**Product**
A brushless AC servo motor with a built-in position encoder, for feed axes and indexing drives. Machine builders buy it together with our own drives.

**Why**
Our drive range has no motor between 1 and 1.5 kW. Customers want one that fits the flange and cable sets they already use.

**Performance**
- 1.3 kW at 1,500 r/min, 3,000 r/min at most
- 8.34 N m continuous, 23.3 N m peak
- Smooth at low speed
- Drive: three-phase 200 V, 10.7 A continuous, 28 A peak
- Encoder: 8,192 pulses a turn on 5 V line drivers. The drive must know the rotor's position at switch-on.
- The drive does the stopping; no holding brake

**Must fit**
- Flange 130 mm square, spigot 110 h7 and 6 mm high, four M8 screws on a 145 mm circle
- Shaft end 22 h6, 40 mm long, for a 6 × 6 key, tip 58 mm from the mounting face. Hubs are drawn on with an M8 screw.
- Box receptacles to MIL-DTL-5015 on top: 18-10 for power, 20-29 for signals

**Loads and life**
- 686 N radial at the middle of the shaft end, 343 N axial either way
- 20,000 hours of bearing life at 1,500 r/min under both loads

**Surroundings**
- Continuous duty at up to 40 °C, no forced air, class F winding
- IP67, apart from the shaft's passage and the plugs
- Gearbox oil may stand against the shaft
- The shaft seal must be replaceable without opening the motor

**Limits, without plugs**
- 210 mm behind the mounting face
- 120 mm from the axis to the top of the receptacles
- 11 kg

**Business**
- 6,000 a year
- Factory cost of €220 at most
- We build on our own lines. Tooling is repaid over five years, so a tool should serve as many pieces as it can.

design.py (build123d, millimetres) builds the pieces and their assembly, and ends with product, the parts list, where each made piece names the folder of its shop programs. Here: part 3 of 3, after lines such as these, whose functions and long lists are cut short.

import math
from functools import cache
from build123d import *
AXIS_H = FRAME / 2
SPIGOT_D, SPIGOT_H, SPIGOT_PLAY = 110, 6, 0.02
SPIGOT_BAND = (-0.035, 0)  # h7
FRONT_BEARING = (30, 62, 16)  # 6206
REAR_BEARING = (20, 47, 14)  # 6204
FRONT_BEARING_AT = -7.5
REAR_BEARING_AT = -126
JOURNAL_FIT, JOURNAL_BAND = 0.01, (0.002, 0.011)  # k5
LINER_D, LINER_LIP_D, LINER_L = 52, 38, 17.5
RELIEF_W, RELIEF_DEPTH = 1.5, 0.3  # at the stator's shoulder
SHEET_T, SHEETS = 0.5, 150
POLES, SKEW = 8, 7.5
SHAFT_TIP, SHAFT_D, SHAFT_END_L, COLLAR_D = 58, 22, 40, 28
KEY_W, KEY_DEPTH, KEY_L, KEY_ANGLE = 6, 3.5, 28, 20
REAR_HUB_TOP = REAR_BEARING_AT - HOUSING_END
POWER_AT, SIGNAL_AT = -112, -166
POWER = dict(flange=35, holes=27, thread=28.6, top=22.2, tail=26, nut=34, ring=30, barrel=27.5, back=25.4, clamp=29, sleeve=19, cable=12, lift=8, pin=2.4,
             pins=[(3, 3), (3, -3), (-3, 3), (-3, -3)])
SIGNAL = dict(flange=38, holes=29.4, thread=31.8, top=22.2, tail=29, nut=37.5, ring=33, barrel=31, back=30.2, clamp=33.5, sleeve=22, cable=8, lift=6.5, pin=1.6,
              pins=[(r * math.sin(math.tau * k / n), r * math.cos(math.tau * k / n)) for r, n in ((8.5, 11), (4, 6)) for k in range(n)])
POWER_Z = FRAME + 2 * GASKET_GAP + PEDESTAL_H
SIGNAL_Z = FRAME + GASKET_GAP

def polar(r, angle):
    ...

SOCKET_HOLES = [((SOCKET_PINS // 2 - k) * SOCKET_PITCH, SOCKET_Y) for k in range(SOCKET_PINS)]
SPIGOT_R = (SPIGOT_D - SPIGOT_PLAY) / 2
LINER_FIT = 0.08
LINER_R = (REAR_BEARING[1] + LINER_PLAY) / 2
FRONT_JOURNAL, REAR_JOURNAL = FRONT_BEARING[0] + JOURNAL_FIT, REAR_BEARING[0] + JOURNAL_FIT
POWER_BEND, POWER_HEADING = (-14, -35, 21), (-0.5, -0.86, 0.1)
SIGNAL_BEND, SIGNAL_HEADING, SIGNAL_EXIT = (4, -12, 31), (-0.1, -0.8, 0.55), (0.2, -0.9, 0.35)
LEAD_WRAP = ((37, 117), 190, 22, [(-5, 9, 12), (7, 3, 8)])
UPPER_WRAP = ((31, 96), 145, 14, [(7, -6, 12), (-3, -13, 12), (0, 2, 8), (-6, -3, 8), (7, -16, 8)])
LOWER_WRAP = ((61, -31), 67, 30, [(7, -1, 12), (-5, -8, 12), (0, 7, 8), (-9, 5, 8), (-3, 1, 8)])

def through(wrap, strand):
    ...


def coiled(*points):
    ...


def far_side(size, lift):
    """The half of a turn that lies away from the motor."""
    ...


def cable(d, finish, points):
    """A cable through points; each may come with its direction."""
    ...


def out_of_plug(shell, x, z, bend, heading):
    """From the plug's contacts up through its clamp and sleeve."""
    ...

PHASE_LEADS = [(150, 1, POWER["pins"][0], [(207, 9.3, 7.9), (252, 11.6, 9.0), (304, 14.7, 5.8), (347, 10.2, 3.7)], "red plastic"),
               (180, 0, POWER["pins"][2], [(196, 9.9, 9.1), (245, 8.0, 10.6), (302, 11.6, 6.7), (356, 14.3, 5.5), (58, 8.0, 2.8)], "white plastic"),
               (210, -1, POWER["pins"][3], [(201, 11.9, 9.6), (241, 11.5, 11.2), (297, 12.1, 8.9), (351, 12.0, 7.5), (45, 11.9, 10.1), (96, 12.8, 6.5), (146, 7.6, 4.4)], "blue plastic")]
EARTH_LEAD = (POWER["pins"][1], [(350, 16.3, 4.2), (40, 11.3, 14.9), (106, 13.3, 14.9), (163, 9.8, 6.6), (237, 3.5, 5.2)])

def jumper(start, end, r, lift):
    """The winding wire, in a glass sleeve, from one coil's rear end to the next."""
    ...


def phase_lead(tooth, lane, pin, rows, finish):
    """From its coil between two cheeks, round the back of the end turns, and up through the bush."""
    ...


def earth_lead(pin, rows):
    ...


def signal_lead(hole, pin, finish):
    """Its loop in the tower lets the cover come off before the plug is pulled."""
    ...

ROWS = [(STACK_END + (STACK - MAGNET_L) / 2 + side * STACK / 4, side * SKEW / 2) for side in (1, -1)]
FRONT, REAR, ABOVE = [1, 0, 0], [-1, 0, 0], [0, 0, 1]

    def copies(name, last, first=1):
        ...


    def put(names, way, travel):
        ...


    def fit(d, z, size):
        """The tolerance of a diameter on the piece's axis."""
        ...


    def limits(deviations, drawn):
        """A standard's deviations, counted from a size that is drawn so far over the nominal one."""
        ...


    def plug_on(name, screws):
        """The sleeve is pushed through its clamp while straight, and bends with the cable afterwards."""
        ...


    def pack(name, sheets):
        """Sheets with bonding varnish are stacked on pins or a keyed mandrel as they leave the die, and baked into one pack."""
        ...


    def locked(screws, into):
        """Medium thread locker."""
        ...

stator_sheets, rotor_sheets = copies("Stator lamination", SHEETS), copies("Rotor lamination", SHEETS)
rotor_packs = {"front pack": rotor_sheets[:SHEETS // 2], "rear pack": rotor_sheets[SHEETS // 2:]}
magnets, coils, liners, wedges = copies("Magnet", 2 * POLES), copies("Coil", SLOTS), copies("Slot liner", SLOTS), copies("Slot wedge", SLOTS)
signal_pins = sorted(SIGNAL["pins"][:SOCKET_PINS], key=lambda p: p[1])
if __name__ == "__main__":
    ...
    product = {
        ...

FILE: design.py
        "joins": [
            ["Label-1", "Housing-1", "glue"],
            *[[sheet, "Housing-1", "press"] for sheet in stator_sheets[int(RELIEF_W / SHEET_T):]],  # shrunk in as one stack
            [stator_sheets[0], "Housing-1", "glue"],  # the retaining compound wets the whole seat; it is listed at the shoulder
            ["Stator pin-1", "Housing-1", "press"], ["Lead bush-1", "Housing-1", "press"],
            *[[a, b, "glue"] for stack in (stator_sheets, rotor_sheets) for a, b in zip(stack, stack[1:])],  # bonding varnish
            # The impregnating varnish bonds the whole winding to the iron; each piece is listed on one neighbour
            ["End insulator-1", stator_sheets[0], "glue"], ["End insulator-2", stator_sheets[-1], "glue"],
            *[[piece, "End insulator-1", "glue"] for piece in coils + liners], *[[wedge, liner, "glue"] for wedge, liner in zip(wedges, liners)],
            *[[ring, "Shaft-1", "press"] for ring in (*copies("Balance ring", 2), "Front bearing inner-1", "Rear bearing inner-1")],
            *[[sheet, "Shaft-1", "glue"] for sheet in rotor_sheets],  # retaining compound takes up the play of bore and key
            ["Balance ring-1", rotor_sheets[0], "glue"], ["Balance ring-2", rotor_sheets[-1], "glue"],
            # Each magnet is bonded to all the sheets under it, and each band is wound round a whole row
            *[[piece, rotor_sheets[SHEETS // 4 + k // POLES * SHEETS // 2], "glue"] for k, piece in enumerate(magnets)],
            ["Magnet band-1", magnets[0], "tie"], ["Magnet band-2", magnets[-1], "tie"],
            ["Shaft circlip-1", "Shaft-1", "snap"], ["Encoder circlip-1", "Encoder shaft-1", "snap"],
            ["Shaft seal-1", "Bearing cap-1", "press"], ["Bearing liner-1", "Rear bracket-1", "press"], ["Front bearing outer-1", "Front bracket-1", "press"],
            *[[piece, "Encoder housing-1", "glue"] for piece in (*copies("Encoder bearing outer", 2), "Dust ring-1")],
            *[[piece, "Encoder shaft-1", "glue"] for piece in (*copies("Encoder bearing inner", 2), "Code disc-1")],
            ["Board header-1", "Detector board-1", "solder"], *[[piece, "Encoder board-1", "solder"] for piece in ("Header socket-1", "Emitter-1", "Board socket-1")],
            ["Board plug-1", "Board socket-1", "press"], ["Board header-1", "Header socket-1", "press"],  # a friction lock and spring contacts, which a hand undoes
            *[[f"{name} sleeve-1", f"{name} clamp-1", "clamp"] for name in ("Power", "Signal")],
            *locked(copies("Tie bolt", 8) + copies("Pedestal screw", 4), "Housing-1"), *locked(["Centre bolt-1"], "Shaft-1"),
            *locked(copies("Cap screw", 3) + copies("Retainer screw", 3), "Front bracket-1"),
            *locked(copies("Cover screw", 4) + copies("Plate screw", 4, 3), "Rear bracket-1"), *locked(copies("Receptacle screw", 4), "Encoder cover-1"),
            *locked(copies("Plate screw", 2) + copies("Detector screw", 2) + copies("Board screw", 3), "Encoder housing-1"),
        ],
        "tolerances": {
            "Front bracket": {"features": [fit(2 * SPIGOT_R, SPIGOT_H / 2, limits(SPIGOT_BAND, -SPIGOT_PLAY))]},
            "Shaft": {"features": [fit(SHAFT_D, SHAFT_TIP - SHAFT_END_L / 2, "h6"),
                                   fit(FRONT_JOURNAL, FRONT_BEARING_AT - FRONT_BEARING[2] / 2, limits(JOURNAL_BAND, JOURNAL_FIT)),
                                   fit(REAR_JOURNAL, REAR_BEARING_AT - REAR_BEARING[2] / 2, limits(JOURNAL_BAND, JOURNAL_FIT))]},
            # The liner stays tight in the hot bracket, and the bearing free in the cold liner
            "Rear bracket": {"features": [fit(LINER_D, REAR_HUB_TOP - LINER_L / 2, "H6")]},
            "Bearing liner": {"features": [fit(LINER_D + LINER_FIT, LINER_L / 2, "js6"), fit(2 * LINER_R, LINER_L / 2, "H6")]},
        },
        "joints": [{"name": "shaft", "type": "hinge", "on": "frame", "moves": "rotor", "at": [0, 0, AXIS_H], "axis": FRONT}],
        # Hot, 92 turns a path on 1.11 mWb a tooth give 0.87 N m/A: the rated torque within 10.7 A, the peak within 28 A, and 3,000 r/min within 200 V.
        # A phase has 0.35 ohm hot: 97 W of copper loss at the rated torque, and about 120 C in the winding at 40 C ambient.
        "drives": [{"joint": "shaft", "by": ["Coil-1", "Magnet-1"], "rated": 8.34, "peak": 23.3, "speed": 18000, "brake": False}],
        "tools": [{"on": "Shaft-1", "at": [SHAFT_TIP - SHAFT_END_L / 2, 0, AXIS_H], "payload_kg": 70}],
        # Power rail: three phases of 200 V from the drive, 10.7 A rated and 28 A peak, by the black cable and the shell 18 connector (23 A contacts) to the star winding.
        #   Its fourth pin is earth, on a screw of its own in the housing, on which the pedestal and the receptacle bear metal to metal.
        #   The machine's stop button opens the contactor before the drive, which then shorts the phases.
        #   Breaker and overload trip belong to the drive's cabinet; the heat leaves through the fins and the flange.
        # Signal rail: 5 V, 0.2 A from the drive, by the white cable and the shell 20 connector to the encoder board, which feeds emitter and detector.
        #   The detector makes four pulses of each line, 8,192 a turn; A, B and index return to the drive's counter as three RS-422 pairs, and the ninth wire is frame ground.
        #   For 0.3 s after switch-on the same pairs carry the pole signals U, V and W, so the drive starts with torque from standstill.
        #   There is no brake, fan or temperature sensor.
        # The two outer cables run on to the drive; they are drawn as far as the upper tape
        "cables": [
            cable(POWER["cable"], "#1e1f23 rubber", [
                *out_of_plug(POWER, POWER_AT, POWER_Z, POWER_BEND, POWER_HEADING), *through(LEAD_WRAP, 0), *far_side(1, 8),
                *coiled((-10, -140, 7), (34, -105, 2)), *through(LOWER_WRAP, 0), *coiled((80, 20, -1), (66, 76, -3)), *through(UPPER_WRAP, 0), *far_side(0.88, -8),
                *coiled((-11, -112, -9), (26, -80, -8)), *through(LOWER_WRAP, 1), *coiled((57, 18, -9), (47, 62, -9)), *through(UPPER_WRAP, 1)]),
            cable(SIGNAL["cable"], "#d9d4c5 plastic", [
                *out_of_plug(SIGNAL, SIGNAL_AT, SIGNAL_Z, SIGNAL_BEND, SIGNAL_EXIT), *through(LEAD_WRAP, 1), *far_side(1.04, -2),
                *coiled((-10, -127, 4), (27, -97, 4)), *through(LOWER_WRAP, 2), *coiled((75, 20, 8), (62, 70, 7)), *through(UPPER_WRAP, 2), *far_side(0.8, 4),
                *coiled((-12, -94, 3), (21, -76, 3)), *through(LOWER_WRAP, 3), *coiled((66, 18, 3), (55, 62, 0)), *through(UPPER_WRAP, 3), *far_side(0.9, 3),
                *coiled((-12, -117, 3), (23, -87, 3)), *through(LOWER_WRAP, 4), *coiled((70, 20, -8), (63, 76, -15)), *through(UPPER_WRAP, 4)]),
            *[phase_lead(*lead) for lead in PHASE_LEADS], earth_lead(*EARTH_LEAD),
            # A phase's lead feeds the middle of its four coils, and both ends of that chain go to the star ring
            *[jumper(fed + 90 * k, fed + 90 * (k + 1), r, lift) for (fed, *_), r, lift in zip(PHASE_LEADS, (45.5, 47.8, 50.1), (2, 3.5, 3.5)) for k in (-2, -1, 0)],
            *[jumper(a, a + 30, 43.3, 1.5) for a in range(240, 390, 30)],
            *[signal_lead(hole, pin, f"{colour} plastic") for hole, pin, colour in
              zip(SOCKET_HOLES, signal_pins, ("red", "black", "blue", "white", "yellow", "grey", "orange", "brown", "green"))],
        ],
        "order": [
            {"put": ["Housing-1"]},
            {"group": "stator", "steps": [
                *pack("core", stator_sheets)["steps"], put("End insulator-1", FRONT, 10), put("End insulator-2", REAR, 10),
                put(liners, REAR, 90), {"put": coils, "in_place": "wound"}, put(wedges, REAR, 90)]},
            put("@stator", REAR, 115), put("Stator pin-1", ABOVE, 15), put("Lead bush-1", ABOVE, 15),
            put("Earth terminal-1", ABOVE, 10), put("Earth washer-1", ABOVE, 10), put("Earth screw-1", ABOVE, 15), put("Pedestal gasket-1", ABOVE, 15), put("Pedestal-1", ABOVE, 15),
            put("Power gasket-1", ABOVE, 10), put("Power receptacle-1", ABOVE, 15), put(copies("Pedestal screw", 4), ABOVE, 55),
            {"group": "rotor", "steps": [
                {"put": ["Shaft-1"]}, put("Balance ring-1", REAR, 115),
                *[step for name, sheets in rotor_packs.items() for step in (pack(name, sheets), put(f"@{name}", REAR, 110))], put("Balance ring-2", REAR, 35),
                *[put(piece, [0, *polar(1, ROWS[k // POLES][1] + 360 * k / POLES - KEY_ANGLE)], 10) for k, piece in enumerate(magnets)],
                {"put": ["Magnet band-1"], "in_place": "wound"}, {"put": ["Magnet band-2"], "in_place": "wound"},
                put(["Rear bearing inner-1", "Rear bearing outer-1"], REAR, 25),
                {"group": "flange", "steps": [{"put": ["Front bracket-1"]}, put(["Front bearing inner-1", "Front bearing outer-1"], REAR, 25), put("Bearing retainer-1", REAR, 10),
                                              put(copies("Retainer screw", 3), REAR, 25), put("Front O-ring-1", REAR, 20)]},
                put("@flange", FRONT, 90), put("Shaft circlip-1", FRONT, 70),  # the press bears on the inner ring, through the bracket's lip
                {"group": "cap", "steps": [{"put": ["Bearing cap-1"]}, put("Shaft seal-1", FRONT, 15), put("Cap O-ring-1", REAR, 10)]}, put("@cap", FRONT, 70),
                put(copies("Sealing ring", 3), FRONT, 15), put(copies("Cap screw", 3), FRONT, 40)]},
            put("@rotor", FRONT, 140), put(copies("Tie bolt", 4), FRONT, 30),
            {"group": "rear", "steps": [{"put": ["Rear bracket-1"]}, put("Bearing liner-1", FRONT, 25), put("Wave washer-1", FRONT, 25), put("Rear O-ring-1", FRONT, 15)]},
            put("@rear", REAR, 30), put(copies("Tie bolt", 8, 5), REAR, 30),
            {"group": "encoder", "steps": [
                {"put": ["Encoder housing-1"]}, put(["Encoder bearing inner-1", "Encoder bearing outer-1"], REAR, 25), put("Bearing shim-1", REAR, 25),
                put(["Encoder bearing inner-2", "Encoder bearing outer-2"], REAR, 25),
                {"group": "detector", "steps": [{"put": ["Detector board-1"]}, put("Board header-1", REAR, 10)]}, put("@detector", REAR, 15), put(copies("Detector screw", 2), REAR, 20),
                {"group": "disc", "steps": [{"put": ["Encoder shaft-1"]}, put("Code disc-1", REAR, 20)]}, put("@disc", REAR, 40), put("Encoder circlip-1", FRONT, 15),
                put("Spring plate-1", FRONT, 15), put(copies("Plate screw", 2), FRONT, 15), put("Dust ring-1", REAR, 25),
                {"group": "board", "steps": [{"put": ["Encoder board-1"]}, put("Board socket-1", REAR, 10), put(["Emitter-1", "Header socket-1"], FRONT, 10)]},
                put("@board", REAR, 15), put(copies("Board screw", 3), REAR, 15)]},
            put("@encoder", REAR, 20), put("Centre bolt-1", REAR, 50), put(copies("Plate screw", 4, 3), REAR, 40),
            {"group": "cover", "steps": [{"put": ["Encoder cover-1"]}, put("Signal gasket-1", ABOVE, 10), put("Signal receptacle-1", ABOVE, 15), put(copies("Receptacle screw", 4), ABOVE, 35)]},
            put("Cover gasket-1", REAR, 40), put("Board plug-1", ABOVE, 12), put("@cover", REAR, 45), put(copies("Cover screw", 4), REAR, 50), put("Label-1", ABOVE, 10),
            *plug_on("Signal", copies("Clamp screw", 4, 3)), *plug_on("Power", copies("Clamp screw", 2)),
            {"put": ["Lead tape-1", "Upper tape-1", "Lower tape-1"], "in_place": "wound"},
        ],
        "show": [{"move": {"shaft": 90}, "seconds": 0.8}, {"move": {"shaft": 180}, "seconds": 0.8}, {"move": {"shaft": 1260}, "seconds": 2.4, "steady": True},
                 {"move": {"shaft": 900}, "seconds": 1}, {"move": {"shaft": 1080}, "seconds": 1}],
        "spec": {
            "grams": 9600,  # the motor alone; its two plugs and their clamps add 0.2 kg
            "volts": 200, "watts": 1300, "ip": 67,  # of the body; the shaft's passage and these plugs are not rated
            "mates": [["Front bracket-1", "PCD 145"]],
            "loads": [{"on": "Shaft-1", "newtons": 686, "way": [0, 0, -1], "at": [SHAFT_TIP - SHAFT_END_L / 2, 0, AXIS_H]},
                      {"on": "Shaft-1", "newtons": 343, "way": REAR, "at": [SHAFT_TIP, 0, AXIS_H]}, {"joint": "shaft", "newton_metres": 23.3}],
        },
        "stands": False, "mounted": ["Front bracket-1"],
    }
